**Hand-over after the customer visit: long-stroke pneumatic parallel gripper**

The customer is a specialist maker of handling modules that sells through dealers. Its users' robots pick boxes and housings of very different widths. It expects 1,000 grippers a year, stocked as one version. Users add their own fingers, fittings and switches.

**What it must do**
- Move two jaws 80 mm each, in step, so that the workpiece stays centred.
- Hold 5.2 kg by friction (coefficient 0.2, safety factor 2). This takes 256 N a jaw, closing at 6 bar.
- Move each jaw at 190 mm/s both ways, with fingers of up to 250 g.
- Repeat the gripping position within 0.03 mm, with under 0.05 mm of play in the jaw guides.
- Bear 1,500 N on each jaw at rest, at the finger mount, pulling away from the robot.
- Stay within 230 x 90 x 60 mm overall and 2.5 kg.

**What it must fit**
- Robot plate: four holes on the centre line, 30 and 50 mm either side of the middle, for M6 screws from the plate or M5 from the jaw side. 9 mm centring sleeves go in the outer pair.
- Fingers: three M5 threads at 10 mm pitch, with 7 mm centring sleeves in the outer two. The fingers' sleeve seats are 1.6 mm deep.
- The existing stroke reducer, on one end: M5 threads 33 mm either side of the middle at 30 mm above the base, and on the centre line at 18 and 38.5 mm.
- Filtered air at 3 to 8 bar from an outside 5/2 valve, through M5 fittings with 4 mm studs on one long side, or through the robot plate.
- Proximity switches for size 8 T-slots.

**Where it works**
- Indoors, up to 60 °C. Battery plants allow no parts in copper alloy or PTFE.
- Dealers' workshops change the seals with hand tools.

The customer machines pneumatic parts in its own shop, which cannot drill deeper than ten diameters in solid metal.

**Design reasoning**

## What the workpiece asks of each jaw

Two jaws at 256 N, friction 0.2 and a safety factor of 2 hold 2 × 256 × 0.2 / 2 = 51 N, or 5.2 kg. That force sizes the cylinders. At 8 bar it rises to 341 N. The piston's full 393 N and the 1,500 N pull set the strength.

## Fitting 160 mm of travel into 230 mm

| Choice | Taken | Alternative | Why it loses |
|---|---|---|---|
| Jaws | side by side, 112 long | in line, one in each half | 230/2 − 80 leaves a 35 mm jaw. With 0.03 play, a 100 mm finger rocks 0.09 mm, against 0.03 |
| Drive | a cylinder for each jaw | one cylinder geared to both | needs a 35 mm bore; with the same walls the gripper is 63 mm high, and the gear carries every grip |
| Cylinders | under the jaws | beside them | two slots and two bores take 2 × (20.4 + 25) = 90.8 mm before any wall |
| Gripping | rod pushes | rod pulls | 413 mm² × 0.6 = 248 N, short even before friction |
| Keeping step | pinion between racks | pivoted lever | at the ends of travel it pushes the jaws sideways with 40/19.2 = 2.1 times the force it passes on |

The jaws run 19.2 mm either side of the centre line. Jaw, stroke and driver add up to 112 + 80 + 9.5 = 201.5 mm, so the body is 206 long. A jaw never leaves its slot.

## Force from a 25 mm bore

At 6 bar the piston gives 491 mm² × 0.6 = 295 N, which leaves 39 N for friction. The rod pushes 32 mm below the finger seat. At a greased friction of 0.1 the guide takes 295 × 32/112 × 2 × 0.1 = 17 N. Fingers that meet on the centre line, 19.2 mm to the side, add 295 × 19.2/112 × 2 × 0.1 = 10 N, and the seals have 12 N. Every further 10 mm of finger height costs about 5 N.

The rod is 9.95 mm thick because of its ends: an M5 thread sits in an 8 mm pilot. It leaves through a screwed gland ring that holds an acetal bush and a lip seal. Bore, cap seat and mouth step up from 25 to 26 to 27 mm, with 20° cones, so each seal first touches the cone that leads it in.

Rubber buffers stand 1 mm proud at both ends of travel. Metal would meet 0.9 mm past the open position and 1.0 mm past the closed one.

## Reaching up from rod to jaw

Each rod ends in a driver that climbs through a channel to the jaw's inner end. The channel lies in the half of the body opposite that jaw's own cylinder, so it never opens the bore. The piston's 393 N at 8 bar, 18.4 mm below the driver's lower jaw screw, bends the drilled section there to about 150 MPa. That suits 42CrMo4 at 30 HRC.

## Guides that take 1,500 N

Hardened, ground steel jaws slide in greased, anodised T-slots. The fit is 0.05 mm and the anodising takes 0.02 of it.

The worst place is the closed jaw, whose finger seat stands beside the pinion pocket, where the inner lip is cut away. Suppose one lip's 750 N rests only on the 12.8 mm beyond the pocket, 4.4 mm from the root. Bending is then 750 × 4.4 / (12.8 × 7²/6) = 32 MPa, low for 6061-T6.

## Keeping the jaws in step

The pinion has module 1 and 20 teeth, and turns 458° for 80 mm. An even tooth count lets both jaws be the same piece. It carries only the difference between the jaws, at worst a piston's full 393 N when one is blocked: 393 / (8 × 1 × 0.32) = 154 MPa at the tooth root.

Both racks then push the 6 mm axle the same way, with 786 N. Taken as held only in the housing, it sees 786 × 4.6 / 21.2 = 171 MPa. The cover's socket backs up its free end.

## Air ways without deep drilling

The opening port lies at mid-length, where one cross drilling joins both rod-end chambers. Closing air must reach both ends of the body, far beyond ten diameters. Most of that way is therefore a 3 mm trench in the base, closed by three stir-welded lids; short drillings make up the rest.

Plugged ports in the base serve users who feed air through the plate. A 1.5 mm throttle behind each port limits the speed at which the jaws meet their buffers.

The gripper has no cable of its own. A bonded neodymium ring in each piston works the user's switches, in grooves beside each cylinder.

## Materials and processes at 1,000 a year

| Pieces | Material | Process and what it asks |
|---|---|---|
| Housing, 3 lids | 6061-T6 | milled from bar, anodised; lids welded and skimmed before guides and bores are cut |
| 2 jaws | 16MnCr5 | milled, rack cut, case-hardened, ground; relief beside the neck for the wheel |
| 2 drivers | 42CrMo4 | milled in two set-ups, nickel-plated |
| 2 rods | stainless 303 | turned, flats milled, centreless ground |
| Pistons, plates, gland rings, caps (2 each) | 6061-T6 | turned; sealing diameters in one chucking |
| 2 bushes, 2 wear bands | acetal | turned; room left for swelling by heat |
| 4 buffers | nitrile rubber | die-cut from sheet |
| Pinion | 16MnCr5 | turned, hobbed, case-hardened, ground |
| Pinion cover, 6 sleeves | stainless 303 | turned; cover's spanner sockets broached |

An extruded body would bring only the T-slots and the switch grooves, and the T-slots need finish milling anyway: on each side, one half holds a cylinder and the other an open channel, so neither can run through. Seals, O-rings, circlips, magnets, screws, plugs, dowels, axle and shims are bought.

## Building and resealing

1. Press in the axle and fit the air plugs.
2. Screw in the loaded gland rings and slide in the pistons, rod first.
3. Bolt each driver to its jaw, slide the pair in from the channel's end and screw it to the rod.
4. Fit caps and circlips.
5. With the jaws open, drop in shims and pinion, and tighten the cover onto its shoulder. Grease the gear, close the grease hole and fit the sleeves.

To reseal, shut off the air, vent both ports and the air that the check valve holds, and push the jaws closed by hand, which brings each rod screw to the end face. Undo it, take out circlip and cap, and push the piston out. A 17 mm socket down the bore removes the gland ring with its seal.

## Check against the brief

| Target | Verdict |
|---|---|
| 80 mm a jaw, in step | met: 80 between the buffers, one pinion in both racks |
| 256 N, 5.2 kg | missed: 295 N less an estimated 39 N of friction, still to be tested, gives 256 N only at the finger seat. Gripping 10 mm above the seat leaves 251 N. The bore must grow to suit a finger height that the customer names, and the body with it |
| 190 mm/s, 250 g fingers | missed on opening: I estimate 350 ms to close, but 450 ms to open, or 178 mm/s. Both times are still to be tested. The throttles must be wider, sized with the new bore and check valve for 80/190 = 0.42 s; the buffers then take harder hits, and must be tested for them |
| Repeat within 0.03 mm | missed if workpieces come from either side: 0.02 of backlash and 0.01 of play on the axle use up the 0.03 before the guides add their share. From one side, to be tested. Jaws, pinion and axle must be matched for less play in guides, teeth and bore; how little still runs freely has to be tested |
| Guide play under 0.05 mm | met, 0.03, and within 0.04 as jaws are graded in steps of 0.01 |
| 1,500 N a jaw | met, 32 MPa at the lip against 240 at yield |
| 230 x 90 x 60 mm | met with the 25 mm bore, 206 x 80 x 53.3 with sleeves. The larger body may be 6.7 mm higher, to be checked once the bore is set |
| 2.5 kg | met at a declared 2.2 kg: body 1.4, two moving sets 0.3 each, and margin. The new bore may add 0.3 kg at most, also to be checked |
| Plate, fingers, M5 air | met: M6 threads at ±30 and ±50 that let M5 through, 9 mm seats; three M5 at 10 mm pitch, sleeves 1.4 proud for seats 1.6 deep; ports with 4.5 of thread for 4 mm studs |
| Stroke reducer | M5 threads met, at ±33/30, 0/18 and 0/38.5. The end is convex and lies 3.3 mm further back at the outer pair; the reducer's drawing must show that it seats there before release |
| 3 to 8 bar | strength met: a cap's 531 mm² × 0.8 = 425 N puts 425 / 61 = 7 MPa on its circlip groove. Running at 3 bar to be tested |
| One stocked version | met: every body has side and base ports |
| Switches | fit met, grooves 5.2 wide, 6.4 below the lips and 4.5 deep; magnet strength to be tested |
| 60 °C | wear bands met: 0.16 play, 25 × 87e-6 × 40 = 0.09 growth. The rest to be tested |
| No copper alloy or PTFE | met in every piece; the plugs' sealant activator must be copper-free too |
| Seals by hand tools | met: hex keys, circlip pliers and a 17 mm socket slim enough for the 25 mm bore |
| No drilling past ten diameters | met: at most 30.8 / 4.2 = 7.3, at the gallery's ends |

Nothing holds the grip if the air fails, and the workpiece drops. A piloted check valve with a hand vent, free of copper alloy and PTFE, must sit at the closing port in use; how long it holds has to be tested.

Two trade-offs remain. The guides have no wipers, so dusty work will wear them. Long fingers cost grip force.

Open points, not yet in the model that follows:
- Check valve, bore and throttles: release waits for all three.
- Backlash, guide play and axle play: release waits for these too.
- The stroke reducer's fit on the convex end: release waits for its drawing.

design.py (build123d, millimetres) builds the pieces and their assembly, and ends with product, the parts list, where each made piece names the folder of its shop programs. Its other words: bodies: what moves as one, the first standing still; joins: how the copies of a body hold; joints: a tree, each at 0 in the pose drawn; flexible: thin and springy; stops: copies that meet at the end of a range; couples: gears, screws, belts and cables; order: each copy with the way it comes from, and how far; show: about six seconds of the product at work; stands: false if it is held, hung or bolted down; mounted: what a wall, door or bench holds; part_of: the larger machine; carries: the load of its use; yearly: how many are made in a year; spec: the ratings, loads, sizes and flows of such a product; drives: what moves each axis; tools: tool points with their payload. Part 1 of 2:

FILE: design.py
"""Long-stroke pneumatic parallel gripper: two 25 mm pistons, 80 mm a jaw, kept in step by a pinion.

X runs along the housing, Y across it, Z up from its base. Stations along X are those of
side A (at -Y, cap toward +X) with the jaws open; side B is side A turned half round.
"""
from math import acos, cos, degrees, hypot, pi, radians, sin, tan

from build123d import *


STROKE = 80
EDGE = 0.3  # edge break and lead-in
DRILL_POINT, JIG_POINT, FLAT_POINT = 140, 118, 180  # carbide, high-speed steel and flat-bottom drills
PITCH = {4: 0.7, 5: 0.8, 6: 1}  # ISO metric coarse
TAP_DRILL = {4: 3.3, 5: 4.2, 6: 5.1}  # 5.1 lets an M5 screw pass through the M6 thread

# Housing
LENGTH, WIDTH, HEIGHT = 206, 80, 49
END_BULGE, CORNER_R, RIM_R = 4.8, 1.5, 1
JAW_Y = 19.2
NECK_W, SLOT_W, SLOT_Z, SLOT_H = 10.4, 20.4, 33, 9
CHANNEL_Z = 11
CHANNEL_END, CHANNEL_R = -9.5, 3.2  # the driver stays clear of this end and its round corners when the buffer gives
CHANNEL_X = CHANNEL_END - NECK_W / 2
MOUNT_XS = (-50, -30, 30, 50)
MOUNT_CBORE_D = 10.2
MOUNT_CBORE_DEPTH, MOUNT_THREAD = 25, 14  # M5 screws from above or M6 from below
END_HOLES = ((-33, 30), (33, 30), (0, 18), (0, 38.5))  # y, z: M5 for a stroke reducer on the +X end
END_THREAD, END_DRILLED = 10, 13

# Grooves for size 8 T-slot proximity switches
GROOVES = {-1: (11,), 1: (11, 25)}  # side: heights
GROOVE_X, GROOVE_ENTRY_D = 37.2, 6.6
GROOVE_W, GROOVE_DEPTH = 5.2, 4.5
UNDERCUT_W, UNDERCUT_H, GROOVE_LIP = 6.4, 2.5, 1

# Cylinder: mouth, cap seat and bore step down, so that each seal first touches the cone that leads it in
AXIS_Z, BORE_D, MOUTH_D = 18, 25, 27
SEAT_D, SEAT_X, SEAL_LEAD = 26, 91.3, 20
LEAD_STEP = (SEAT_D - BORE_D) / 2
LEAD_L = LEAD_STEP / tan(radians(SEAL_LEAD))
FLOOR_X = -3
GLAND_D, GLAND_X = 20, -6.8  # H7 seat and shoulder for the gland ring
GLAND_THREAD, GLAND_PITCH, GLAND_TAPPED_X, GLAND_DRILLED_X = 16, 1, -14.2, -16  # M16 x 1, out into the channel
CAP_FACE_X = 97.4
CLIP_GROOVE_D, CLIP_GROOVE_W, CLIP_T = 28.4, 1.3, 1.2  # DIN 472, 27 x 1.2
CLIP_GROOVE_X = CAP_FACE_X + CLIP_T - CLIP_GROOVE_W
CLIP_BORE_D, CLIP_OFFSET, CLIP_LUG_R = 23.4, 0.4, 8.6
CLIP_GAP_ANGLE, CLIP_LUG_ANGLE, CLIP_EYE_ANGLE, CLIP_EYE_R, CLIP_EYE_D = 8, 35, 24, 11.7, 2

# Air ways: M5 ports in the +Y side and in the base
OPEN_PORT_X, CLOSE_PORT_X = 0, 19.7
PORT_FULL_THREAD, PORT_DRILLED = 4.5, 9  # M5 ports of ISO 16030, for fittings with studs up to 4 long
THROTTLE_D, PORT_FLOOR = 1.5, 7.5  # a drilled throttle behind each of the four ports limits the jaws' speed
SIDE_PORTS = ((OPEN_PORT_X, PORT_FLOOR), (CLOSE_PORT_X, PORT_DRILLED))  # x, depth
GALLERY_Y, GALLERY_Z = 32.5, 5
BRANCH_D, BRANCH_ANGLE, BRANCH_RUN = 2.5, 60, 13  # two branches lead down to the gallery from between the closing ports' throttles
BRANCH_L = BRANCH_RUN / sin(radians(BRANCH_ANGLE))
FEED_X, FEED_B_Z = 93, 4
FEED_STOP = 7.5  # each feed ends this far short of its cylinder's axis
INLET_D, INLET_W, INLET_OFFSET, INLET_ANGLE = 16, 2, 9, -55  # pocket from the foot of the cap seat to the feed
BASE_PORTS = ((OPEN_PORT_X, 0), (CLOSE_PORT_X, GALLERY_Y))
PLUG_SINK, END_PLUG_SINK = 0.1, 0.4
PLUG_L, PLUG_POINT, PLUG_TAPER = 4, 0.5, 1.8  # each plug seats in the taper that a form C tap leaves, short of every air way
PLUG_THREAD, PORT_THREAD = PLUG_L - PLUG_POINT + PLUG_TAPER, PORT_FULL_THREAD + PLUG_TAPER
GREASE_X = -17
GREASE_DRILLED, DUCT_D, DUCT_X, DUCT_Z, DUCT_H = 13, 14, -9.2, 36.5, 2  # grease way to the pinion

# Beyond a drill's reach, gallery and feed A are trenches in the base under flush stir-welded lids in place of gun-drilled holes
TRENCH_W, SHORT_TRENCH = 3, 36  # lengths are from centre to centre
LID_W, LID_T, LID_PLAY = 6.5, 1.2, 0.1
TRENCH_X = CLOSE_PORT_X + BRANCH_RUN + SHORT_TRENCH
TRENCH_Y = FEED_STOP + TRENCH_W / 2 - JAW_Y + SHORT_TRENCH
LONG_TRENCH = TRENCH_X + CLOSE_PORT_X - BRANCH_RUN
TRENCHES = ((-TRENCH_X, GALLERY_Y, 0, LONG_TRENCH), (TRENCH_X, GALLERY_Y, 180, SHORT_TRENCH), (FEED_X, TRENCH_Y, -90, SHORT_TRENCH))  # x, y, heading, length

# Jaw and driver
GUIDE_PLAY = 0.05  # the slot's anodising takes 0.02 of it; ground jaws are graded in steps of 0.01
JAW_X, JAW_L, JAW_TOP, FOOT_W = -12, 112, 50, 20
JAW_Z = SLOT_Z + GUIDE_PLAY / 2
JAW_H, FOOT_H, JAW_W = JAW_TOP - JAW_Z, SLOT_H - GUIDE_PLAY, NECK_W - GUIDE_PLAY
FINGER_X, FINGER_PITCH = 82, 10
FINGER_HOLES = [FINGER_X - JAW_X + k * FINGER_PITCH for k in (-1, 0, 1)]
FINGER_THREAD, FINGER_DRILLED = 11, 14
DRIVER_T, DRIVER_W, DRIVER_TOP = 9.5, 10, 49.5
DRIVER_X = JAW_X - DRIVER_T
LEG_T, LEG_Z, LEG_TOP, LEG_R = 8, 12, 33.2, 1  # the leg reaches down the channel to the rod
FORK_W, FORK_DEPTH = 7.2, 2  # holds the rod by its flats
JAW_SCREW_ZS = (44.6, 36.4)
CBORE_D, CBORE_DEPTH, CLEARANCE_M4, DRIVER_SCREW_L = 7.4, 4.1, 4.5, 12
JAW_THREAD, JAW_DRILLED = 8.5, 11
DOWEL_D, DOWEL_L, DOWEL_Y, DOWEL_HOLE, DOWEL_PLAY = 2, 6, 3, 3.5, 0.02  # two m6 pins, tight in the driver's plated H7 holes, locate it on the jaw
DOWEL_DRILL, DOWEL_DRILLED = 1.8, 4
DOWEL_Z = sum(JAW_SCREW_ZS) / 2
RELIEF_D, RELIEF_OUT = 1, 0.2  # round grinding relief between neck and shoulder

# Centring sleeves, h8 in H8 seats: diameter, bore, length, depth of the seat
FINGER_SLEEVE = (7, 5.3, 3, 1.6)
BASE_SLEEVE = (9, 6.4, 4, 2.1)
SLEEVE_PLAY = 0.02
BASE_Z = BASE_SLEEVE[2] - BASE_SLEEVE[3]

# Rack and pinion
MODULE, TEETH, PRESSURE_ANGLE, BACKLASH, PINION_W = 1, 20, 20, 0.02, 8  # pinions are graded by tooth thickness to suit their racks
PITCH_R, TOOTH_PITCH = MODULE * TEETH / 2, pi * MODULE
RACK_GAPS, RACK_START = 31, -JAW_X - 2 * TOOTH_PITCH
RACK_Y = JAW_Y - PITCH_R
RACK_L = (RACK_GAPS - 1) * TOOTH_PITCH
RACK_STEP, RACK_STEP_Y, RACK_STEP_R = 0.4, 7.8, 3  # the tooth ends lie back from sole and shoulder and touch no aluminium
AXLE_D, AXLE_L, AXLE_Z, AXLE_PLAY, AXLE_PRESS = 6, 20, 26, 0.01, 0.02
SHIM_D, SHIM_T = 12, 0.5

# Pinion cover: its head is centred in the housing and tightened onto a shoulder, which sets the pinion's end float
COVER_SEAT_D, COVER_TOP, SPANNER_PITCH, SPANNER_HEX, SPANNER_MOUTH_D = 24.5, 48.7, 14, 3, 3.6
COVER_THREAD, COVER_PITCH, COVER_TAPPED, POCKET_D = 23, 0.75, 8, 22.3  # the pinion passes through the thread's core
COVER_T, COVER_HEAD, COVER_PLAY, COVER_NECK_D, COVER_NECK = 6.5, 1.5, 0.05, 21.8, 1.3
SPANNER_D, SPANNER_DEPTH, SPANNER_DRILLED = 3.1, 2.5, 3.5
SOCKET_D, SOCKET_SPARE = AXLE_D + 0.03, 0.8  # the longest axle stays clear of the socket's floor
COVER_D, COVER_Z, COVER_SEAT_Z = COVER_SEAT_D - COVER_PLAY, COVER_TOP - COVER_T, COVER_TOP - COVER_HEAD
COVER_SOCKET = AXLE_Z + AXLE_L + SOCKET_SPARE - COVER_Z
PINION_Z = (SLOT_Z + COVER_Z - PINION_W) / 2

# Static seals: 1.5 cord, squeezed by a fifth
ORING_CORD, ORING_GROOVE_DEPTH, ORING_GROOVE_W, ORING_LAND, SPIGOT_PLAY = 1.5, 1.2, 2, 0.8, 0.08
CAP_RING_BORE, GLAND_RING_BORE = SEAT_D - 2 * ORING_CORD, GLAND_D - 2 * ORING_CORD

# Cylinder cap, from its inner face outward
BOSS_D, BOSS_H, BOSS_R = 12, 3.6, 0.6
CAP_T = 4.4
CAP_D, CAP_RIM_D, CAP_X = SEAT_D - SPIGOT_PLAY, MOUTH_D - SPIGOT_PLAY, CAP_FACE_X - CAP_T
RECESS_D, RECESS_DEPTH = 18, 1  # a buffer is bonded to its floor
BUFFER_D, BUFFER_BORE, BUFFER_T = RECESS_D - 0.3, 12, 2

# Piston and rod
PISTON_D, PISTON_LAND, PISTON_CROWN, PLATE_T = 24.4, 1, 2.5, 2.5  # the crown keeps the seal short of its lead-in
SEAL_GROOVE_D, SEAL_GROOVE_W, SEAL_W, SEAL_SQUEEZE = 19, 2.5, 2.1, 0.2
MAGNET_D, MAGNET_BORE, MAGNET_W = 22, 14, 3
HUB_D, HUB_L = MAGNET_BORE - 0.1, MAGNET_W + 0.1
BAND_D, BAND_BORE = BORE_D - 0.16, MAGNET_D + 0.1  # the acetal grows 0.09 more than the bore at 60 C
PISTON_L = HUB_L + PISTON_LAND + SEAL_GROOVE_W + PISTON_CROWN
PISTON_X = CAP_X + RECESS_DEPTH - BUFFER_T - PISTON_L
PLATE_X = PISTON_X - PLATE_T
PILOT_D, PILOT_L, PILOT_PLAY, PILOT_SOCKET = 8, 4.5, 0.04, 3.95
PILOT_RING_BORE, PILOT_RING_CORD = 5.5, 1.2  # O-ring on the rod's end that shuts the screw hole
PILOT_RING_X = (PLATE_X + RECESS_DEPTH + PILOT_L + PISTON_X + PILOT_SOCKET) / 2
CLEARANCE_M5, CSINK_D, CSINK_HEAD_D, PISTON_SCREW_L = 5.5, 11.4, 11.2, 12  # ISO 10642 M5
ROD_SIZE, ROD_PLAY, ROD_LEAD_L = 10, 0.05, 1.5
TENON_D, TENON_FLATS, TENON_L = 9, 7, 2.2  # small enough to pass the rod seal's lip untouched
ROD_D, ROD_X = ROD_SIZE - ROD_PLAY, DRIVER_X + LEG_T - FORK_DEPTH
ROD_L = PLATE_X + RECESS_DEPTH - ROD_X  # to the shoulder
ROD_M4_THREAD, ROD_M4_DRILLED, ROD_M5_THREAD, ROD_M5_DRILLED = 11.5, 14, 8.5, 11.5
ROD_M4_FREE = 3.5  # plain hole ahead of the thread, for the screw to stretch in

# Gland ring, from its threaded nose toward the piston
RING_X, RING_LIP, ROD_HOLE_D, RING_BORE, RING_MOUTH_D = -12.6, 1, 10.4, 12, 12.6
RING_NECK_D, RING_NECK, RING_HEX = 14.6, 1.6, 17
ROD_SEAL_D, ROD_SEAL_H, ROD_SEAL_GROOVE = 14, 3, 3.4
RING_D, RING_SHOULDER, RING_HEX_Z = GLAND_D - SPIGOT_PLAY, GLAND_X - RING_X, FLOOR_X - RING_X
RING_L = PLATE_X + RECESS_DEPTH - BUFFER_T - STROKE - RING_X  # its face ends the closing stroke
ROD_SEAL_Z = RING_L - RING_LIP - ROD_SEAL_GROOVE
BUSH_D, BUSH_L = RING_BORE - 0.1, ROD_SEAL_Z - RING_LIP - 0.1

ON_BASE = (Align.CENTER, Align.CENTER, Align.MIN)
HANGING = (Align.CENTER, Align.CENTER, Align.MAX)
END_R = ((WIDTH / 2) ** 2 + END_BULGE ** 2) / (2 * END_BULGE)


def end_x(y):
    """X of the housing's curved end at y."""
    return LENGTH / 2 - END_R + (END_R ** 2 - y ** 2) ** 0.5


def point_length(d, point=DRILL_POINT):
    """How far a drill's tip runs ahead of its full diameter."""
    return d / 2 / tan(radians(point / 2))


def polar(r, angle):
    return r * cos(radians(angle)), r * sin(radians(angle))


def mouth(at, out):
    """The place of a hole or plug on a face that looks toward out."""
    return Plane(origin=at, z_dir=out).location


# Plugged M5 holes: mouth, the way it looks, how deep the plug's head lies, depth at core size
END_PLUGS = [((s * end_x(GALLERY_Y), GALLERY_Y, GALLERY_Z), (s, 0, 0), END_PLUG_SINK, end_x(GALLERY_Y) - TRENCH_X - EDGE) for s in (1, -1)]
FEED_A_PLUG = ((FEED_X, WIDTH / 2, GALLERY_Z), (0, 1, 0), PLUG_SINK, WIDTH / 2 - TRENCH_Y - EDGE)
FEED_B_PLUG = ((-FEED_X, WIDTH / 2, FEED_B_Z), (0, 1, 0), PLUG_SINK, PORT_DRILLED)
BASE_PLUGS = [((x, y, 0), (0, 0, -1), PLUG_SINK, PORT_FLOOR) for x, y in BASE_PORTS]
CROSS_PLUG = ((OPEN_PORT_X, -WIDTH / 2, AXIS_Z), (0, -1, 0), PLUG_SINK, PORT_DRILLED)
GREASE_PLUG = ((GREASE_X, 0, HEIGHT), (0, 0, 1), PLUG_SINK, GREASE_DRILLED)
AIR_PLUGS = [*END_PLUGS, FEED_B_PLUG, *BASE_PLUGS, CROSS_PLUG, FEED_A_PLUG]
PLUGS = [*AIR_PLUGS, GREASE_PLUG]
FEED_B_DEPTH = WIDTH / 2 - JAW_Y - FEED_STOP
INLET_Y, INLET_Z = polar(INLET_OFFSET, INLET_ANGLE)


def half_section(*points):
    """The sketch of a round piece from (radius, z) corners, to revolve about Z."""
    with BuildSketch(Plane.XZ) as section:
        with BuildLine():
            Polyline(*points, close=True)
        make_face()
    return section.sketch


def hexagon(across, z):
    with BuildSketch(Plane.XY.offset(z)) as outline:
        RegularPolygon(across / 2, 6, major_radius=False)
    return outline.sketch


def drilled(d, depth, point=DRILL_POINT):
    """The room of a drilled hole, down from z = 0."""
    with BuildPart() as hole:
        revolve(half_section((0, 1), (d / 2, 1), (d / 2, -depth), (0, -depth - point_length(d, point))), Axis.Z)
    return hole.part


def tapped(d, thread, depth, point=DRILL_POINT):
    """The room of a blind tapped hole, down from z = 0."""
    with BuildPart() as hole:
        add(drilled(TAP_DRILL[d], depth, point))
        with Locations((0, 0, 1)):
            Cylinder(d / 2, thread + 1, align=HANGING)
    return hole.part


def plug_hole(sink, depth):
    """The room of an M5 hole that stops its plug so far below z = 0."""
    end = sink + PLUG_THREAD
    with BuildPart() as hole:
        add(tapped(5, end - PLUG_TAPER, depth))
        with Locations((0, 0, -end)):
            Cone(TAP_DRILL[5] / 2, 5 / 2, PLUG_TAPER, align=ON_BASE)
    return hole.part


def dowel_hole(d):
    """The room of a countersunk, reamed blind hole, down from z = 0."""
    with BuildPart() as hole:
        add(drilled(DOWEL_DRILL, DOWEL_DRILLED))
        revolve(half_section((0, 0), (d / 2 + EDGE, 0), (d / 2, -EDGE), (d / 2, -DOWEL_HOLE), (0, -DOWEL_HOLE)), Axis.Z)
    return hole.part


def housing_plan():
    """The housing seen from above: straight sides and convex ends."""
    x, y = LENGTH / 2 - END_BULGE, WIDTH / 2
    with BuildSketch() as plan:
        with BuildLine():
            ThreePointArc((x, -y), (LENGTH / 2, 0), (x, y))
            Line((x, y), (-x, y))
            ThreePointArc((-x, y), (-LENGTH / 2, 0), (-x, -y))
            Line((-x, -y), (x, -y))
        make_face()
        fillet(plan.vertices(), CORNER_R)
    return plan.sketch


def cylinder_room():
    """Gland thread and seat, bore, cap seat, circlip groove and mouth, along Z."""
    def lead_in(d, x):
        return (d / 2, x - LEAD_L), (d / 2 + LEAD_STEP, x)

    core = (GLAND_THREAD - GLAND_PITCH) / 2
    with BuildPart() as room:
        revolve(half_section(
            (0, GLAND_DRILLED_X), (core, GLAND_DRILLED_X), (core, GLAND_TAPPED_X), (GLAND_THREAD / 2, GLAND_TAPPED_X),
            (GLAND_THREAD / 2, GLAND_X), (GLAND_D / 2, GLAND_X), *lead_in(GLAND_D, FLOOR_X), (BORE_D / 2, FLOOR_X),
            *lead_in(BORE_D, SEAT_X), *lead_in(SEAT_D, CLIP_GROOVE_X), (MOUTH_D / 2, LENGTH / 2), (0, LENGTH / 2)), Axis.Z)
        with Locations((0, 0, CLIP_GROOVE_X)):
            Cylinder(CLIP_GROOVE_D / 2, CLIP_GROOVE_W, align=ON_BASE)
    return room.part


def drive_room():
    """T-slot, driver channel and cylinder of side A."""
    with BuildPart() as room:
        with BuildSketch(Plane.YZ.shift_origin((0, -JAW_Y, 0))):
            with BuildLine():
                Polyline((0, SLOT_Z), (SLOT_W / 2, SLOT_Z), (SLOT_W / 2, SLOT_Z + SLOT_H), (NECK_W / 2, SLOT_Z + SLOT_H),
                         (NECK_W / 2, HEIGHT - EDGE), (NECK_W / 2 + 2 * EDGE, HEIGHT + EDGE), (0, HEIGHT + EDGE))
                mirror(about=Plane.YZ)
            make_face()
        extrude(amount=LENGTH / 2, both=True)
        with BuildSketch(Plane.XY.offset(CHANNEL_Z)):
            with Locations((CHANNEL_END, -JAW_Y)):
                RectangleRounded(LENGTH / 2, NECK_W, CHANNEL_R, align=(Align.MAX, Align.CENTER))
        extrude(amount=SLOT_Z - CHANNEL_Z)
        with Locations(Location((0, -JAW_Y, AXIS_Z), (0, 90, 180))):
            add(cylinder_room())
    return room.part


def switch_groove():
    """A switch groove below z = 0, from its entry hole along +X."""
    run = LENGTH / 2 + GROOVE_X
    with BuildPart() as groove:
        Cylinder(GROOVE_ENTRY_D / 2, GROOVE_DEPTH, align=HANGING)
        Box(run, GROOVE_W, GROOVE_DEPTH, align=(Align.MIN, Align.CENTER, Align.MAX))
        with Locations((0, 0, -GROOVE_LIP)):
            Box(run, UNDERCUT_W, UNDERCUT_H, align=(Align.MIN, Align.CENTER, Align.MAX))
    return groove.part


def trench(length):
    """A round-bottomed air way along +X, with the seat of its lid on z = 0."""
    r = TRENCH_W / 2
    with BuildPart() as room:
        with BuildSketch(Plane.YZ, mode=Mode.PRIVATE) as half:
            with BuildLine():
                Polyline((0, GALLERY_Z + r), (0, 0), (r, 0), (r, GALLERY_Z))
                CenterArc((0, GALLERY_Z), r, 0, 90)
            make_face()
        side = [extrude(half.sketch, length, dir=(1, 0, 0), mode=Mode.PRIVATE), revolve(half.sketch, Axis.Z, 180, mode=Mode.PRIVATE)]
        with Locations(Location(), Location((length, 0, 0), (0, 0, 180))):
            add(side)
        with BuildSketch():
            SlotCenterPoint((length / 2, 0), (0, 0), LID_W + LID_PLAY)
        extrude(amount=LID_T, dir=(0, 0, 1))
    return room.part


def branch_place(s):
    """The foot of a branch at the gallery's inner end; it looks away from the closing port."""
    down, along = polar(1, BRANCH_ANGLE)
    return Plane(origin=(CLOSE_PORT_X + s * BRANCH_RUN, GALLERY_Y, GALLERY_Z), z_dir=(s * along, 0, -down))


def make_housing():
    with BuildPart() as housing:
        extrude(housing_plan(), HEIGHT, dir=(0, 0, 1))
        rims = housing.edges().group_by(Axis.Z)
        fillet(rims[0] + rims[-1], RIM_R)
        with PolarLocations(0, 2):
            add(drive_room(), mode=Mode.SUBTRACT)
        curves = housing.edges().filter_by(GeomType.BSPLINE)
        chamfer(curves.filter_by(lambda e: abs(hypot(abs(e.center().Y) - JAW_Y, e.center().Z - AXIS_Z) - MOUTH_D / 2) < 0.01), EDGE)

        # cover seat and thread, pinion pocket, axle seat and grease way
        with Locations((0, 0, HEIGHT)):
            Cylinder(COVER_SEAT_D / 2, HEIGHT - COVER_SEAT_Z, align=HANGING, mode=Mode.SUBTRACT)
            Cylinder(COVER_THREAD / 2, COVER_TAPPED, align=HANGING, mode=Mode.SUBTRACT)
            Cylinder(POCKET_D / 2, HEIGHT - SLOT_Z, align=HANGING, mode=Mode.SUBTRACT)
            Cylinder((AXLE_D - AXLE_PRESS) / 2, HEIGHT - AXLE_Z, align=HANGING, mode=Mode.SUBTRACT)
        with Locations((DUCT_X, 0, DUCT_Z)):
            Cylinder(DUCT_D / 2, DUCT_H, align=ON_BASE, mode=Mode.SUBTRACT)

        # mounting holes with seats for 9 mm centring sleeves
        with Locations(*[(x, 0, HEIGHT) for x in MOUNT_XS]):
            CounterBoreHole(TAP_DRILL[6] / 2, MOUNT_CBORE_D / 2, MOUNT_CBORE_DEPTH)
        with Locations(*[mouth((x, 0, 0), (0, 0, -1)) for x in MOUNT_XS]):
            CounterBoreHole(6 / 2, BASE_SLEEVE[0] / 2, BASE_SLEEVE[3], MOUNT_THREAD)
        with Locations(*[mouth((end_x(y), y, z), (1, 0, 0)) for y, z in END_HOLES]):
            add(tapped(5, END_THREAD, END_DRILLED), mode=Mode.SUBTRACT)

        with Locations(*[Plane((s * GROOVE_X, s * WIDTH / 2, z), x_dir=(-s, 0, 0), z_dir=(0, s, 0)) for s, zs in GROOVES.items() for z in zs]):
            add(switch_groove(), mode=Mode.SUBTRACT)

        # ports and plug threads
        for x, depth in SIDE_PORTS:
            with Locations(mouth((x, WIDTH / 2, AXIS_Z), (0, 1, 0))):
                add(tapped(5, PORT_THREAD, depth, FLAT_POINT), mode=Mode.SUBTRACT)
        for at, out, sink, depth in PLUGS:
            with Locations(mouth(at, out)):
                add(plug_hole(sink, depth), mode=Mode.SUBTRACT)

        # opening air: a throttle in the port's floor, and a cross drilling that joins both rod-end chambers
        with Locations(mouth((OPEN_PORT_X, WIDTH / 2, AXIS_Z), (0, 1, 0))):
            add(drilled(THROTTLE_D, PORT_DRILLED, JIG_POINT), mode=Mode.SUBTRACT)
        with BuildSketch(Plane.XZ):
            with Locations((OPEN_PORT_X, AXIS_Z)):
                Circle(TAP_DRILL[5] / 2)
        extrude(amount=JAW_Y, both=True, mode=Mode.SUBTRACT)

        # closing air: branches, gallery, feeds, and an inlet to each cap-end chamber
        with Locations(*[branch_place(s) for s in (1, -1)]):
            add(drilled(BRANCH_D, BRANCH_L, JIG_POINT), mode=Mode.SUBTRACT)
        for x, y, heading, length in TRENCHES:
            with Locations(Location((x, y, 0), (0, 0, heading))):
                add(trench(length), mode=Mode.SUBTRACT)
        with Locations(mouth(*FEED_B_PLUG[:2])):
            add(drilled(TRENCH_W, FEED_B_DEPTH), mode=Mode.SUBTRACT)
        with Locations(*[mouth((s * SEAT_X, INLET_Y - s * JAW_Y, AXIS_Z + INLET_Z), (s, 0, 0)) for s in (1, -1)]):
            Cylinder(INLET_D / 2, INLET_W, align=ON_BASE, mode=Mode.SUBTRACT)

        # throttles from the base ports up to the side ports' level
        with Locations(*[mouth(at, out) for at, out, _, _ in BASE_PLUGS]):
            add(drilled(THROTTLE_D, AXIS_Z, JIG_POINT), mode=Mode.SUBTRACT)
    return housing.part


def lid(length):
    """As skimmed with the base after welding."""
    with BuildPart() as strip:
        with BuildSketch():
            SlotCenterPoint((length / 2, 0), (0, 0), LID_W)
        extrude(amount=LID_T, dir=(0, 0, 1))
    return strip.part


def make_long_lid():
    return lid(LONG_TRENCH)


def make_short_lid():
    return lid(SHORT_TRENCH)


def make_jaw():
    """Origin under the inner end; the rack is on the +Y flank."""
    foot, neck = FOOT_W / 2, JAW_W / 2
    slope = tan(radians(PRESSURE_ANGLE))
    with BuildPart() as jaw:
        with BuildSketch(Plane.YZ):
            with BuildLine():
                Polyline((0, 0), (foot, 0), (foot, FOOT_H - EDGE), (foot - EDGE, FOOT_H), (neck, FOOT_H), (neck, JAW_H), (0, JAW_H))
                mirror(about=Plane.YZ)
            make_face()
        extrude(amount=JAW_L, dir=(1, 0, 0))
        levels = jaw.edges().group_by(Axis.Z)
        chamfer(levels[0] + levels[-1], EDGE)
        with BuildSketch(Plane.YZ):
            for s in (1, -1):
                SlotCenterPoint((s * (neck + RELIEF_D), FOOT_H + RELIEF_D), (s * (neck + RELIEF_OUT), FOOT_H + RELIEF_OUT), RELIEF_D)
        extrude(amount=JAW_L, dir=(1, 0, 0), mode=Mode.SUBTRACT)

        root, top = TOOTH_PITCH / 4 - 1.25 * MODULE * slope, TOOTH_PITCH / 4 + MODULE * slope
        with BuildSketch():
            with Locations(*[(RACK_START + k * TOOTH_PITCH, RACK_Y) for k in range(RACK_GAPS)]):
                Polygon((-root, -1.25 * MODULE), (root, -1.25 * MODULE), (top, MODULE), (-top, MODULE), align=None)
        extrude(amount=FOOT_H, mode=Mode.SUBTRACT)
        with BuildSketch(Plane.XY, Plane.XY.offset(FOOT_H - RACK_STEP)):
            with Locations((RACK_START + RACK_L / 2, RACK_STEP_Y + RACK_STEP_R)):
                SlotCenterToCenter(RACK_L, 2 * RACK_STEP_R)
        extrude(amount=RACK_STEP, mode=Mode.SUBTRACT)

        # finger seat: M5 threads under seats for 7 mm centring sleeves
        with Locations(*[(x, 0, JAW_H) for x in FINGER_HOLES]):
            add(tapped(5, FINGER_THREAD, FINGER_DRILLED), mode=Mode.SUBTRACT)
            Hole(FINGER_SLEEVE[0] / 2, FINGER_SLEEVE[3])
        with Locations(*[mouth((0, 0, z - JAW_Z), (-1, 0, 0)) for z in JAW_SCREW_ZS]):
            add(tapped(4, JAW_THREAD, JAW_DRILLED), mode=Mode.SUBTRACT)
        with Locations(*[mouth((0, s * DOWEL_Y, DOWEL_Z - JAW_Z), (-1, 0, 0)) for s in (1, -1)]):
            add(dowel_hole(DOWEL_D + DOWEL_PLAY), mode=Mode.SUBTRACT)
    return jaw.part


def make_driver():
    """Origin on the rod's axis, in the face that the screws enter."""
    with BuildPart() as driver:
        with BuildSketch(Plane.XZ.shift_origin((0, 0, -AXIS_Z))) as side:
            Polygon((0, LEG_Z), (LEG_T, LEG_Z), (LEG_T, LEG_TOP), (DRIVER_T, LEG_TOP), (DRIVER_T, DRIVER_TOP), (0, DRIVER_TOP), align=None)
            fillet(side.vertices().sort_by_distance((LEG_T, LEG_TOP, 0))[0], LEG_R)
        extrude(amount=DRIVER_W / 2, both=True)
        with Locations(*[mouth((0, 0, z - AXIS_Z), (-1, 0, 0)) for z in (*JAW_SCREW_ZS, AXIS_Z)]):
            CounterBoreHole(CLEARANCE_M4 / 2, CBORE_D / 2, CBORE_DEPTH)
        with Locations(*[mouth((DRIVER_T, s * DOWEL_Y, DOWEL_Z - AXIS_Z), (1, 0, 0)) for s in (1, -1)]):
            add(dowel_hole(DOWEL_D), mode=Mode.SUBTRACT)
        with BuildSketch(Plane.YZ.offset(LEG_T - FORK_DEPTH)):
            SlotCenterPoint((0, LEG_Z - AXIS_Z), (0, FORK_W / 2), FORK_W)
        extrude(amount=FORK_DEPTH, dir=(1, 0, 0), mode=Mode.SUBTRACT)
    return driver.part


def make_piston_rod():
    """From the driver's end up. The flats hold it while either screw is turned; the cone leads through the rod seal."""
    r, tenon, pilot, top = ROD_D / 2, TENON_D / 2, (PILOT_D - PILOT_PLAY) / 2, ROD_L + PILOT_L
    with BuildPart() as rod:
        with BuildSketch():
            Circle(tenon)
            Rectangle(ROD_SIZE, TENON_FLATS, mode=Mode.INTERSECT)
        extrude(amount=TENON_L)
        chamfer(rod.edges().group_by(Axis.Z)[0], EDGE)
        revolve(half_section((0, TENON_L), (tenon, TENON_L), (r, TENON_L + ROD_LEAD_L), (r, ROD_L), (pilot, ROD_L),
                             (pilot, top - EDGE), (pilot - EDGE, top), (0, top)), Axis.Z)
        with Locations((0, 0, top)):
            add(tapped(5, ROD_M5_THREAD, ROD_M5_DRILLED), mode=Mode.SUBTRACT)
        with Locations(mouth((0, 0, 0), (0, 0, -1))):
            add(tapped(4, ROD_M4_THREAD, ROD_M4_DRILLED), mode=Mode.SUBTRACT)
            add(drilled(CLEARANCE_M4, ROD_M4_FREE), mode=Mode.SUBTRACT)
    return rod.part


def circles(part, d):
    """The round edges of that diameter, lowest first."""
    return part.edges().filter_by(GeomType.CIRCLE).filter_by(lambda e: abs(2 * e.radius - d) < 1e-4).sort_by(Axis.Z)


def make_piston():
    """Magnet hub below, seal groove above."""
    with BuildPart() as piston:
        revolve(half_section((0, 0), (HUB_D / 2, 0), (HUB_D / 2, HUB_L), (PISTON_D / 2, HUB_L), (PISTON_D / 2, PISTON_L), (0, PISTON_L)), Axis.Z)
        chamfer(circles(piston, PISTON_D) + circles(piston, HUB_D)[:1], EDGE)
        with BuildSketch(Plane.XY.offset(HUB_L + PISTON_LAND)):
            Circle(BORE_D / 2)
            Circle(SEAL_GROOVE_D / 2, mode=Mode.SUBTRACT)
        extrude(amount=SEAL_GROOVE_W, mode=Mode.SUBTRACT)
        with Locations((0, 0, PISTON_L)):
            CounterSinkHole(CLEARANCE_M5 / 2, CSINK_D / 2, counter_sink_angle=90)
        Cylinder(PILOT_D / 2, PILOT_SOCKET, align=ON_BASE, mode=Mode.SUBTRACT)
        chamfer(circles(piston, PILOT_D)[0], EDGE)
    return piston.part


def make_piston_plate():
    """Traps magnet and wear band, and carries the closing buffer."""
    with BuildPart() as plate:
        Cylinder(PISTON_D / 2, PLATE_T, align=ON_BASE)
        Cylinder(RECESS_D / 2, RECESS_DEPTH, align=ON_BASE, mode=Mode.SUBTRACT)
        Hole(PILOT_D / 2)
        chamfer(circles(plate, PISTON_D) + circles(plate, RECESS_D)[:1] + circles(plate, PILOT_D)[:1], EDGE)
    return plate.part


def make_wear_band():
    with BuildPart() as band:
        Cylinder(BAND_D / 2, MAGNET_W, align=ON_BASE)
        Hole(BAND_BORE / 2)
        chamfer([circles(band, BAND_D)[0], circles(band, BAND_BORE)[0]], EDGE)
    return band.part


def make_rod_bush():
    """Guides the rod, shut in between the gland ring's lip and the rod seal."""
    with BuildPart() as bush:
        Cylinder(BUSH_D / 2, BUSH_L, align=ON_BASE)
        Hole(ROD_SIZE / 2)
        chamfer(circles(bush, BUSH_D)[0], EDGE)
    return bush.part


def o_ring_groove(seat_d, z):
    """The sketch of the groove in a spigot that begins at z."""
    with BuildSketch(Plane.XY.offset(z + ORING_LAND)) as groove:
        Circle(seat_d / 2)
        Circle(seat_d / 2 - ORING_GROOVE_DEPTH, mode=Mode.SUBTRACT)
    return groove.sketch


def threaded_nose(d, neck_d, neck, length):
    """Corners of a thread from z = 0, with its lead-in and its relief before the shoulder."""
    lead = (d - neck_d) / 2
    return [(0, 0), (neck_d / 2, 0), (d / 2, lead), (d / 2, length - neck), (neck_d / 2, length - neck), (neck_d / 2, length)]


def make_gland_ring():
    """A cartridge for rod bush and rod seal, which stops the piston. A 17 socket screws it in and out; 4 N m, with threadlocker."""
    with BuildPart() as ring:
        revolve(half_section(*threaded_nose(GLAND_THREAD, RING_NECK_D, RING_NECK, RING_SHOULDER),
                             (RING_D / 2, RING_SHOULDER), (RING_D / 2, RING_HEX_Z), (0, RING_HEX_Z)), Axis.Z)
        extrude(hexagon(RING_HEX, RING_HEX_Z), RING_L - RING_HEX_Z)
        Hole(ROD_HOLE_D / 2)
        for d, z, length in ((RING_BORE, RING_LIP, RING_L), (ROD_SEAL_D, ROD_SEAL_Z, ROD_SEAL_GROOVE), (RING_MOUTH_D, ROD_SEAL_Z, RING_L)):
            with Locations((0, 0, z)):
                Cylinder(d / 2, length, align=ON_BASE, mode=Mode.SUBTRACT)
        chamfer([circles(ring, RING_D)[0], circles(ring, RING_BORE)[-1], circles(ring, RING_MOUTH_D)[-1]], EDGE)
        extrude(o_ring_groove(GLAND_D, RING_SHOULDER), ORING_GROOVE_W, mode=Mode.SUBTRACT)
    return ring.part


def make_buffer():
    with BuildPart() as buffer:
        Cylinder(BUFFER_D / 2, BUFFER_T, align=ON_BASE)
        Hole(BUFFER_BORE / 2)
    return buffer.part


def make_cylinder_cap():
    """From the inner face up. The rim lies between the housing's cone and the circlip."""
    with BuildPart() as cap:
        revolve(half_section((0, 0), (CAP_D / 2, 0), (CAP_D / 2, CAP_T - LEAD_L), (CAP_RIM_D / 2, CAP_T),
                             (BOSS_D / 2, CAP_T), (BOSS_D / 2, CAP_T + BOSS_H), (0, CAP_T + BOSS_H)), Axis.Z)
        Cylinder(RECESS_D / 2, RECESS_DEPTH, align=ON_BASE, mode=Mode.SUBTRACT)
        chamfer([circles(cap, CAP_D)[0], circles(cap, RECESS_D)[0], circles(cap, BOSS_D)[-1]], EDGE)
        fillet(circles(cap, BOSS_D)[0], BOSS_R)
        extrude(o_ring_groove(SEAT_D, 0), ORING_GROOVE_W, mode=Mode.SUBTRACT)
    return cap.part


def make_pinion():
    alpha = radians(PRESSURE_ANGLE)
    base, root, tip = PITCH_R * cos(alpha), PITCH_R - 1.25 * MODULE, PITCH_R + MODULE

    def half_tooth(r):
        """Half the angle that an involute tooth takes at radius r."""
        roll = acos(min(1, base / r))
        return degrees((TOOTH_PITCH / 2 - BACKLASH) / (2 * PITCH_R) + tan(alpha) - alpha - tan(roll) + roll)

    radii = [base + (tip - base) * (k / 5) ** 2 for k in range(6)]
    foot = root - MODULE
    with BuildPart() as pinion:
        with BuildSketch(mode=Mode.PRIVATE) as tooth:
            with BuildLine():
                for s in (1, -1):
                    Spline(*[polar(r, s * half_tooth(r)) for r in radii])
                ThreePointArc(polar(tip, -half_tooth(tip)), (tip, 0), polar(tip, half_tooth(tip)))
                Polyline(*[polar(r, s * half_tooth(base)) for r, s in ((base, 1), (foot, 1), (foot, -1), (base, -1))])
            make_face()
        with BuildSketch():
            Circle(root)
            with PolarLocations(0, TEETH):
                add(tooth.sketch)
        extrude(amount=PINION_W)
        Hole((AXLE_D + AXLE_PLAY) / 2)
        chamfer(circles(pinion, AXLE_D + AXLE_PLAY), EDGE)
    return pinion.part


def make_pinion_cover():
    """A 3 mm face pin spanner tightens it by the two hexagon sockets; 5 N m, with threadlocker."""
    shoulder = COVER_T - COVER_HEAD
    with BuildPart() as cover:
        revolve(half_section(*threaded_nose(COVER_THREAD, COVER_NECK_D, COVER_NECK, shoulder),
                             (COVER_D / 2, shoulder), (COVER_D / 2, COVER_T), (0, COVER_T)), Axis.Z)
        Cylinder(SOCKET_D / 2, COVER_SOCKET, align=ON_BASE, mode=Mode.SUBTRACT)
        chamfer([circles(cover, COVER_D)[-1], circles(cover, SOCKET_D)[0]], EDGE)
        with BuildSketch(Plane.XY.offset(COVER_T)):
            with GridLocations(SPANNER_PITCH, 0, 2, 1):
                RegularPolygon(SPANNER_HEX / 2, 6, major_radius=False)
        extrude(amount=-SPANNER_DEPTH, mode=Mode.SUBTRACT)
        with Locations((0, 0, COVER_T)):
            with GridLocations(SPANNER_PITCH, 0, 2, 1):
                add(drilled(SPANNER_D, SPANNER_DRILLED, JIG_POINT), mode=Mode.SUBTRACT)
                Cone(0, SPANNER_MOUTH_D / 2, SPANNER_MOUTH_D / 2, align=HANGING, mode=Mode.SUBTRACT)
    return cover.part


def centring_sleeve(d, bore, length):
    with BuildPart() as sleeve:
        Cylinder((d - SLEEVE_PLAY) / 2, length, align=ON_BASE)
        chamfer(circles(sleeve, d - SLEEVE_PLAY), EDGE)
        Hole(bore / 2)
    return sleeve.part


def make_finger_sleeve():
    return centring_sleeve(*FINGER_SLEEVE[:3])


def make_base_sleeve():
    return centring_sleeve(*BASE_SLEEVE[:3])


# Bought parts

def make_circlip():
    """DIN 472 as seated, its gap toward +X."""
    with BuildPart() as clip:
        with BuildSketch():
            Circle(CLIP_GROOVE_D / 2)
            with Locations((CLIP_OFFSET, 0)):
                Circle(CLIP_BORE_D / 2, mode=Mode.SUBTRACT)
            Polygon(polar(CLIP_LUG_R, -CLIP_LUG_ANGLE), polar(MOUTH_D / 2, -CLIP_LUG_ANGLE - 3), polar(MOUTH_D / 2, -CLIP_GAP_ANGLE),
                    polar(MOUTH_D / 2, CLIP_GAP_ANGLE), polar(MOUTH_D / 2, CLIP_LUG_ANGLE + 3), polar(CLIP_LUG_R, CLIP_LUG_ANGLE),
                    (CLIP_LUG_R, 0), align=None)
            Polygon((0, 0), polar(MOUTH_D, -CLIP_GAP_ANGLE), polar(MOUTH_D, CLIP_GAP_ANGLE), align=None, mode=Mode.SUBTRACT)
            with Locations(*[polar(CLIP_EYE_R, s * CLIP_EYE_ANGLE) for s in (1, -1)]):
                Circle(CLIP_EYE_D / 2, mode=Mode.SUBTRACT)
        extrude(amount=CLIP_T)
    return clip.part


def make_piston_seal():
    """A waisted double-acting seal, at its free size."""
    inner, outer, w = SEAL_GROOVE_D / 2 - SEAL_SQUEEZE, BORE_D / 2 + SEAL_SQUEEZE, SEAL_W / 2
    flank = [(inner, 0.4), (inner + 0.8, w), ((inner + outer) / 2, 0.6), (outer - 0.8, w), (outer, 0.4)]
    with BuildPart() as seal:
        revolve(half_section(*flank, *[(r, -z) for r, z in reversed(flank)]), Axis.Z)
    return seal.part


def make_rod_seal():
    """A U-ring at its free size, lips up toward the pressure."""
    inner, outer, h = ROD_SIZE / 2 - SEAL_SQUEEZE, ROD_SEAL_D / 2 + SEAL_SQUEEZE, ROD_SEAL_H
    with BuildPart() as seal:
        revolve(half_section((inner + 0.3, 0), (outer - 0.3, 0), (outer, h - 0.4), (outer - 0.3, h), (outer - 0.7, h), (outer - 1, h / 2),
                             (inner + 1, h / 2), (inner + 0.7, h), (inner + 0.3, h), (inner, h - 0.4)), Axis.Z)
    return seal.part


def o_ring(bore, cord):
    with BuildPart() as ring:
        Torus((bore + cord) / 2, cord / 2)
    return ring.part


def make_cap_o_ring():
    return o_ring(CAP_RING_BORE, ORING_CORD)


def make_gland_o_ring():
    return o_ring(GLAND_RING_BORE, ORING_CORD)


def make_piston_o_ring():
    return o_ring(PILOT_RING_BORE, PILOT_RING_CORD)


def make_ring_magnet():
    with BuildPart() as magnet:
        Cylinder(MAGNET_D / 2, MAGNET_W, align=ON_BASE)
        Hole(MAGNET_BORE / 2)
    return magnet.part


def make_shim():
    with BuildPart() as shim:
        Cylinder(SHIM_D / 2, SHIM_T, align=ON_BASE)
        Hole(AXLE_D / 2 + 0.05)
    return shim.part


def dowel(d, length):
    with BuildPart() as pin:
        Cylinder(d / 2, length, align=ON_BASE)
        chamfer(circles(pin, d), d / 10)
    return pin.part


def make_pinion_axle():
    return dowel(AXLE_D, AXLE_L)


def make_driver_dowel():
    return dowel(DOWEL_D, DOWEL_L)


def make_driver_screw():
    """ISO 4762 M4, class 8.8, with threadlocker, 3 N m."""
    with BuildPart() as screw:
        Cylinder(3.5, 4, align=ON_BASE)
        Cylinder(2, DRIVER_SCREW_L, align=HANGING)
        chamfer([circles(screw, 7)[-1], circles(screw, 4)[0]], 0.4)
        extrude(hexagon(3, 4), -2.2, mode=Mode.SUBTRACT)
    return screw.part


def make_piston_screw():
    """ISO 10642 M5, with threadlocker, 3 N m."""
    head = CSINK_HEAD_D / 2
    with BuildPart() as screw:
        revolve(half_section((0, 0), (head, 0), (2.5, 2.5 - head), (2.5, 0.5 - PISTON_SCREW_L), (2, -PISTON_SCREW_L), (0, -PISTON_SCREW_L)), Axis.Z)
        extrude(hexagon(3, 0), -2, mode=Mode.SUBTRACT)
    return screw.part


def make_plug_m5():
    """DIN 913, of the ISO 4026 form, tightened into its seat with 1 N m, in anaerobic sealant over activator."""
    with BuildPart() as screw:
        Cylinder(2.5, PLUG_L, align=HANGING)
        chamfer(circles(screw, 5)[0], PLUG_POINT)
        chamfer(circles(screw, 5)[-1], EDGE)
        extrude(hexagon(2.5, 0), -1.6, mode=Mode.SUBTRACT)
    return screw.part


if __name__ == "__main__":
    housing, jaw, driver, rod = make_housing(), make_jaw(), make_driver(), make_piston_rod()
    piston, plate, band, magnet = make_piston(), make_piston_plate(), make_wear_band(), make_ring_magnet()
    bush, buffer, cap, circlip = make_rod_bush(), make_buffer(), make_cylinder_cap(), make_circlip()
    piston_seal, rod_seal, gland_ring = make_piston_seal(), make_rod_seal(), make_gland_ring()
    cap_o_ring, piston_o_ring, gland_o_ring = make_cap_o_ring(), make_piston_o_ring(), make_gland_o_ring()
    pinion, cover, axle, shim = make_pinion(), make_pinion_cover(), make_pinion_axle(), make_shim()
    finger_sleeve, base_sleeve, long_lid, short_lid = make_finger_sleeve(), make_base_sleeve(), make_long_lid(), make_short_lid()
    driver_screw, piston_screw, driver_dowel, plug_m5 = make_driver_screw(), make_piston_screw(), make_driver_dowel(), make_plug_m5()

    base = Location((0, 0, BASE_Z))
    sides = [base, base * Rot(0, 0, 180)]

    def in_cylinders(x):
        """The place at station x on each cylinder's axis, Z toward the cap."""
        return [side * Location((x, -JAW_Y, AXIS_Z), (0, 90, 0)) for side in sides]

    screw_seats = [side * Location((DRIVER_X + CBORE_DEPTH, -JAW_Y, z), (0, -90, 0)) for z in (*JAW_SCREW_ZS, AXIS_Z) for side in sides]
    sleeve_seats = [side * Location((JAW_X + x, -JAW_Y, JAW_TOP - FINGER_SLEEVE[3])) for x in FINGER_HOLES[::2] for side in sides]
    buffer_seats = [place for x in (PLATE_X, CAP_X) for place in in_cylinders(x + RECESS_DEPTH - BUFFER_T)]
    dowel_seats = [side * Location((JAW_X - DOWEL_HOLE, s * DOWEL_Y - JAW_Y, DOWEL_Z), (0, 90, 0)) for s in (1, -1) for side in sides]
    plug_seats = [base * mouth(at, out) * Location((0, 0, -sink)) for at, out, sink, _ in PLUGS]
    lid_seats = [base * Location((x, y, 0), (0, 0, heading)) for x, y, heading, _ in TRENCHES]
    ring_seats = in_cylinders(PISTON_X + (HUB_L - MAGNET_W) / 2)

    assembly = Compound(children=[
        base * housing,  # Housing-1
        lid_seats[0] * long_lid,  # Long lid-1
        *[place * short_lid for place in lid_seats[1:]],  # Short lid
        *[side * Location((JAW_X, -JAW_Y, JAW_Z)) * jaw for side in sides],  # Jaw
        *[side * Location((DRIVER_X, -JAW_Y, AXIS_Z)) * driver for side in sides],  # Driver
        *[place * driver_screw for place in screw_seats],  # Driver screw
        *[place * driver_dowel for place in dowel_seats],  # Driver dowel
        *[place * finger_sleeve for place in sleeve_seats],  # Finger sleeve
        *[place * rod for place in in_cylinders(ROD_X)],  # Piston rod
        *[place * plate for place in in_cylinders(PLATE_X)],  # Piston plate
        *[place * piston for place in in_cylinders(PISTON_X)],  # Piston
        *[place * magnet for place in ring_seats],  # Ring magnet
        *[place * band for place in ring_seats],  # Wear band
        *[place * piston_seal for place in in_cylinders(PISTON_X + HUB_L + PISTON_LAND + SEAL_GROOVE_W / 2)],  # Piston seal
        *[place * piston_o_ring for place in in_cylinders(PILOT_RING_X)],  # Piston O-ring
        *[place * piston_screw for place in in_cylinders(PISTON_X + PISTON_L - (CSINK_D - CSINK_HEAD_D) / 2)],  # Piston screw
        *[place * buffer for place in buffer_seats],  # Buffer
        *[place * rod_seal for place in in_cylinders(RING_X + ROD_SEAL_Z)],  # Rod seal
        *[place * bush for place in in_cylinders(RING_X + RING_LIP)],  # Rod bush
        *[place * gland_ring for place in in_cylinders(RING_X)],  # Gland ring
        *[place * gland_o_ring for place in in_cylinders(GLAND_X + ORING_LAND + ORING_GROOVE_W / 2)],  # Gland O-ring
        *[place * cap for place in in_cylinders(CAP_X)],  # Cylinder cap
        *[place * cap_o_ring for place in in_cylinders(CAP_X + ORING_LAND + ORING_GROOVE_W / 2)],  # Cap O-ring
        *[place * circlip for place in in_cylinders(CAP_FACE_X)],  # Circlip
        base * Location((0, 0, AXLE_Z)) * axle,  # Pinion axle-1
        *[base * Location((0, 0, z)) * shim for z in (SLOT_Z, COVER_Z - SHIM_T)],  # Shim
        base * Location((0, 0, PINION_Z)) * pinion,  # Pinion-1
        base * Location((0, 0, COVER_Z)) * cover,  # Pinion cover-1
        *[place * plug_m5 for place in plug_seats],  # Plug M5
        *[base * mouth((x, 0, BASE_SLEEVE[3]), (0, 0, -1)) * base_sleeve for x in (MOUNT_XS[0], MOUNT_XS[-1])],  # Base sleeve
    ])

SIDES = ((1, "jaw A", 1), (2, "jaw B", -1))  # copy number, joint, the end that its cap is at
LIDS = ["Long lid-1", "Short lid-1", "Short lid-2"]
UP, DOWN = [0, 0, 1], [0, 0, -1]
MM_A_DEGREE = radians(PITCH_R)
GRIP_N, GRIP_PEAK_N, JAW_SPEED = 256, 341, 190  # a jaw, closing at 6 and at 8 bar; mm a second


def side_steps(n, s):
    """Cylinder and jaw of one side: the piston goes in from the cap's end with the rod's flats upright, the jaw from the other."""
    out, back = [s, 0, 0], [-s, 0, 0]
    return [
        {"group": f"gland {n}", "steps": [
            {"put": [f"Gland ring-{n}"]},
            {"put": [f"Rod bush-{n}"], "from": out, "travel": 15},
            {"put": [f"Rod seal-{n}"], "from": out, "travel": 10},
            {"put": [f"Gland O-ring-{n}"], "from": back, "travel": 15}]},
        {"put": [f"@gland {n}"], "from": out, "travel": 120},
        {"group": f"piston {n}", "steps": [
            {"put": [f"Piston plate-{n}"]},
            {"put": [f"Buffer-{n}"], "from": back, "travel": 10},
            {"put": [f"Piston rod-{n}"], "from": back, "travel": 15},
            {"group": f"piston head {n}", "steps": [
                {"put": [f"Piston-{n}"]},
                {"put": [f"Piston seal-{n}"], "from": out, "travel": 10},
                {"put": [f"Piston O-ring-{n}"], "from": back, "travel": 10},
                {"put": [f"Ring magnet-{n}"], "from": back, "travel": 10},
                {"put": [f"Wear band-{n}"], "from": back, "travel": 10}]},
            {"put": [f"@piston head {n}"], "from": out, "travel": 15},
            {"put": [f"Piston screw-{n}"], "from": out, "travel": 20}]},
        {"put": [f"@piston {n}"], "from": out, "travel": 125},
        {"group": f"jaw {n}", "steps": [
            {"put": [f"Driver-{n}"]},
            {"put": [f"Driver dowel-{n}", f"Driver dowel-{n + 2}"], "from": out, "travel": 10},
            {"put": [f"Jaw-{n}"], "from": out, "travel": 15},
            {"put": [f"Driver screw-{n}", f"Driver screw-{n + 2}"], "from": back, "travel": 20}]},
        {"put": [f"@jaw {n}"], "from": back, "travel": 210},
        {"put": [f"Driver screw-{n + 4}"], "from": back, "travel": 105},
        {"group": f"cap {n}", "steps": [
            {"put": [f"Cylinder cap-{n}"]},
            {"put": [f"Buffer-{n + 2}"], "from": back, "travel": 10},
            {"put": [f"Cap O-ring-{n}"], "from": back, "travel": 10}]},
        {"put": [f"@cap {n}"], "from": out, "travel": 20},
        {"put": [f"Circlip-{n}"], "from": out, "travel": 15}]


def air_way(port_x, chamber_x, s, jaw_at):
    """From a side port to a chamber of the cylinder at end s."""
    return {"of": "air", "bar": 8, "bore": 1.5, "open": {"jaw A": jaw_at}, "in": [port_x, WIDTH / 2 - 2, BASE_Z + AXIS_Z],
            "out": [s * chamber_x, -s * JAW_Y, BASE_Z + AXIS_Z - (BORE_D + RECESS_D) / 4]}


# Supply: air at 3 to 8 bar from an outside 5/2 valve. There is no board or cable; the ring magnets work the user's switches.
product = {
    "name": "Long-stroke pneumatic parallel gripper, 25 mm bore, 2 x 80 mm stroke",
    "yearly": 1000,
    "pieces": {
        "Housing": {"folder": "housing", "material": "aluminium 6061-T6", "finish": "anodised aluminium",
                    "threads": [{"male": False, "d": COVER_THREAD, "pitch": COVER_PITCH, "from": [0, 0, COVER_SEAT_Z], "to": [0, 0, HEIGHT - COVER_TAPPED]},
                                *[{"male": False, "d": GLAND_THREAD, "pitch": GLAND_PITCH, "from": [s * GLAND_X, -s * JAW_Y, AXIS_Z],
                                   "to": [s * GLAND_TAPPED_X, -s * JAW_Y, AXIS_Z]} for s in (1, -1)]]},
        "Long lid": {"folder": "long_lid", "material": "aluminium 6061-T6", "finish": "anodised aluminium"},
        "Short lid": {"folder": "short_lid", "material": "aluminium 6061-T6", "finish": "anodised aluminium"},
        "Jaw": {"folder": "jaw", "material": "case-hardening steel 16MnCr5", "finish": "blackened steel"},
        "Driver": {"folder": "driver", "material": "alloy steel 42CrMo4", "finish": "nickel"},
        "Piston rod": {"folder": "piston_rod", "material": "stainless steel 303", "finish": "stainless steel"},
        "Piston": {"folder": "piston", "material": "aluminium 6061-T6", "finish": "aluminium"},
        "Piston plate": {"folder": "piston_plate", "material": "aluminium 6061-T6", "finish": "aluminium"},
        "Wear band": {"folder": "wear_band", "material": "acetal (POM)", "finish": "white plastic"},
        "Rod bush": {"folder": "rod_bush", "material": "acetal (POM)", "finish": "white plastic"},
        "Gland ring": {"folder": "gland_ring", "material": "aluminium 6061-T6", "finish": "anodised aluminium",
                       "threads": [{"male": True, "d": GLAND_THREAD, "pitch": GLAND_PITCH, "from": [0, 0, 0], "to": [0, 0, RING_SHOULDER - RING_NECK]}]},
        "Buffer": {"folder": "buffer", "material": "rubber NBR", "finish": "black rubber"},
        "Cylinder cap": {"folder": "cylinder_cap", "material": "aluminium 6061-T6", "finish": "anodised aluminium"},
        "Pinion": {"folder": "pinion", "material": "case-hardening steel 16MnCr5", "finish": "steel"},
        "Pinion cover": {"folder": "pinion_cover", "material": "stainless steel 303", "finish": "stainless steel",
                         "threads": [{"male": True, "d": COVER_THREAD, "pitch": COVER_PITCH, "from": [0, 0, 0], "to": [0, 0, COVER_T - COVER_HEAD - COVER_NECK]}]},
        "Finger sleeve": {"folder": "finger_sleeve", "material": "stainless steel 303", "finish": "stainless steel"},
        "Base sleeve": {"folder": "base_sleeve", "material": "stainless steel 303", "finish": "stainless steel"},
        "Driver screw": {"bought": f"ISO4762 M4x{DRIVER_SCREW_L}", "finish": "zinc steel"},
        "Piston screw": {"bought": f"ISO10642 M5x{PISTON_SCREW_L}"},
        "Driver dowel": {"bought": f"ISO2338 {DOWEL_D}x{DOWEL_L}"},
        "Plug M5": {"bought": f"ISO4026 M5x{PLUG_L}", "finish": "stainless steel"},
        "Pinion axle": {"bought": f"ISO 8734 hardened dowel pin {AXLE_D} x {AXLE_L}, ground h6", "material": "steel", "finish": "steel", "grams": 4.4},
        "Shim": {"bought": "DIN 988 shim washer 6 x 12 x 0.5", "material": "spring steel", "finish": "steel", "grams": 0.3},
        "Circlip": {"bought": "DIN 472 internal circlip 27 x 1.2", "material": "stainless spring steel 301", "finish": "stainless steel", "grams": 2, "flexible": True},
        "Cap O-ring": {"bought": f"ORING {CAP_RING_BORE:g}x{ORING_CORD}", "material": "rubber NBR"},
        "Gland O-ring": {"bought": f"ORING {GLAND_RING_BORE:g}x{ORING_CORD}", "material": "rubber NBR"},
        "Piston O-ring": {"bought": f"ORING {PILOT_RING_BORE}x{PILOT_RING_CORD}", "material": "rubber NBR"},
        "Piston seal": {"bought": "pneumatic piston seal 25 x 19 x 2.1, NBR, 12 bar", "material": "rubber NBR", "finish": "black rubber", "grams": 0.5},
        "Rod seal": {"bought": "pneumatic rod lip seal 10 x 14 x 3, NBR, 12 bar", "material": "rubber NBR", "finish": "black rubber", "grams": 0.3},
        "Ring magnet": {"bought": "bonded NdFeB ring magnet 22 x 14 x 3, Br 0.6 T, axially magnetised, epoxy-coated", "material": "bonded neodymium", "finish": "dark grey plastic", "grams": 4.1},
    },
    "bodies": {
        "housing": ["Housing-1"],
        **{joint: [f"{name}-{n}" for name in ("Jaw", "Driver", "Piston rod", "Piston plate", "Piston", "Ring magnet", "Wear band", "Piston seal", "Piston O-ring", "Piston screw", "Buffer")]
           + [f"Driver screw-{n + k}" for k in (0, 2, 4)] + [f"{name}-{n + k}" for name in ("Finger sleeve", "Driver dowel") for k in (0, 2)] for n, joint, _ in SIDES},
        "pinion": ["Pinion-1"],
    },
    "joins": [["Pinion axle-1", "Housing-1", "press"]] + [[copy, "Housing-1", "stir"] for copy in LIDS] + [join for n in (1, 2) for join in (
        [f"Driver dowel-{n}", f"Driver-{n}", "press"], [f"Driver dowel-{n + 2}", f"Driver-{n}", "press"],
        [f"Base sleeve-{n}", "Housing-1", "glue"],
        [f"Finger sleeve-{n}", f"Jaw-{n}", "rests"], [f"Finger sleeve-{n + 2}", f"Jaw-{n}", "rests"],  # push fits that the user's fingers shut in
        [f"Buffer-{n}", f"Piston plate-{n}", "glue"], [f"Buffer-{n + 2}", f"Cylinder cap-{n}", "glue"],
        [f"Circlip-{n}", "Housing-1", "snap"])],
    "joints": [
        *[{"name": joint, "type": "slide", "on": "housing", "moves": joint, "at": [s * (JAW_X + JAW_L / 2), -s * JAW_Y, BASE_Z + SLOT_Z + SLOT_H / 2],
           "axis": [-s, 0, 0], "range": [0, STROKE]} for _, joint, s in SIDES],
        {"name": "pinion", "type": "hinge", "on": "housing", "moves": "pinion", "at": [0, 0, BASE_Z + SLOT_Z + SLOT_H / 2], "axis": DOWN},
    ],
    "stops": [stop for n, joint, _ in SIDES for stop in (
        {"joint": joint, "at": 0, "between": [f"Piston-{n}", f"Buffer-{n + 2}"]},
        {"joint": joint, "at": STROKE, "between": [f"Buffer-{n}", f"Gland ring-{n}"]})],
    "couples": [
        {"follows": "pinion", "drive": "jaw A", "ratio": 1 / MM_A_DEGREE, "between": ["Pinion-1", "Jaw-1"]},
        {"follows": "jaw B", "drive": "pinion", "ratio": MM_A_DEGREE, "between": ["Jaw-2", "Pinion-1"]},
    ],
    "drives": [{"joint": joint, "by": ["Housing-1", f"Piston-{n}"], "rated": GRIP_N, "peak": GRIP_PEAK_N, "speed": JAW_SPEED, "brake": False} for n, joint, _ in SIDES],
    # The jaws share a workpiece of up to 5.2 kg (friction 0.2, safety 2); the tool points are the finger seats
    "tools": [{"on": f"Jaw-{n}", "at": [s * FINGER_X, -s * JAW_Y, BASE_Z + JAW_TOP], "payload_kg": 2.6} for n, _, s in SIDES],
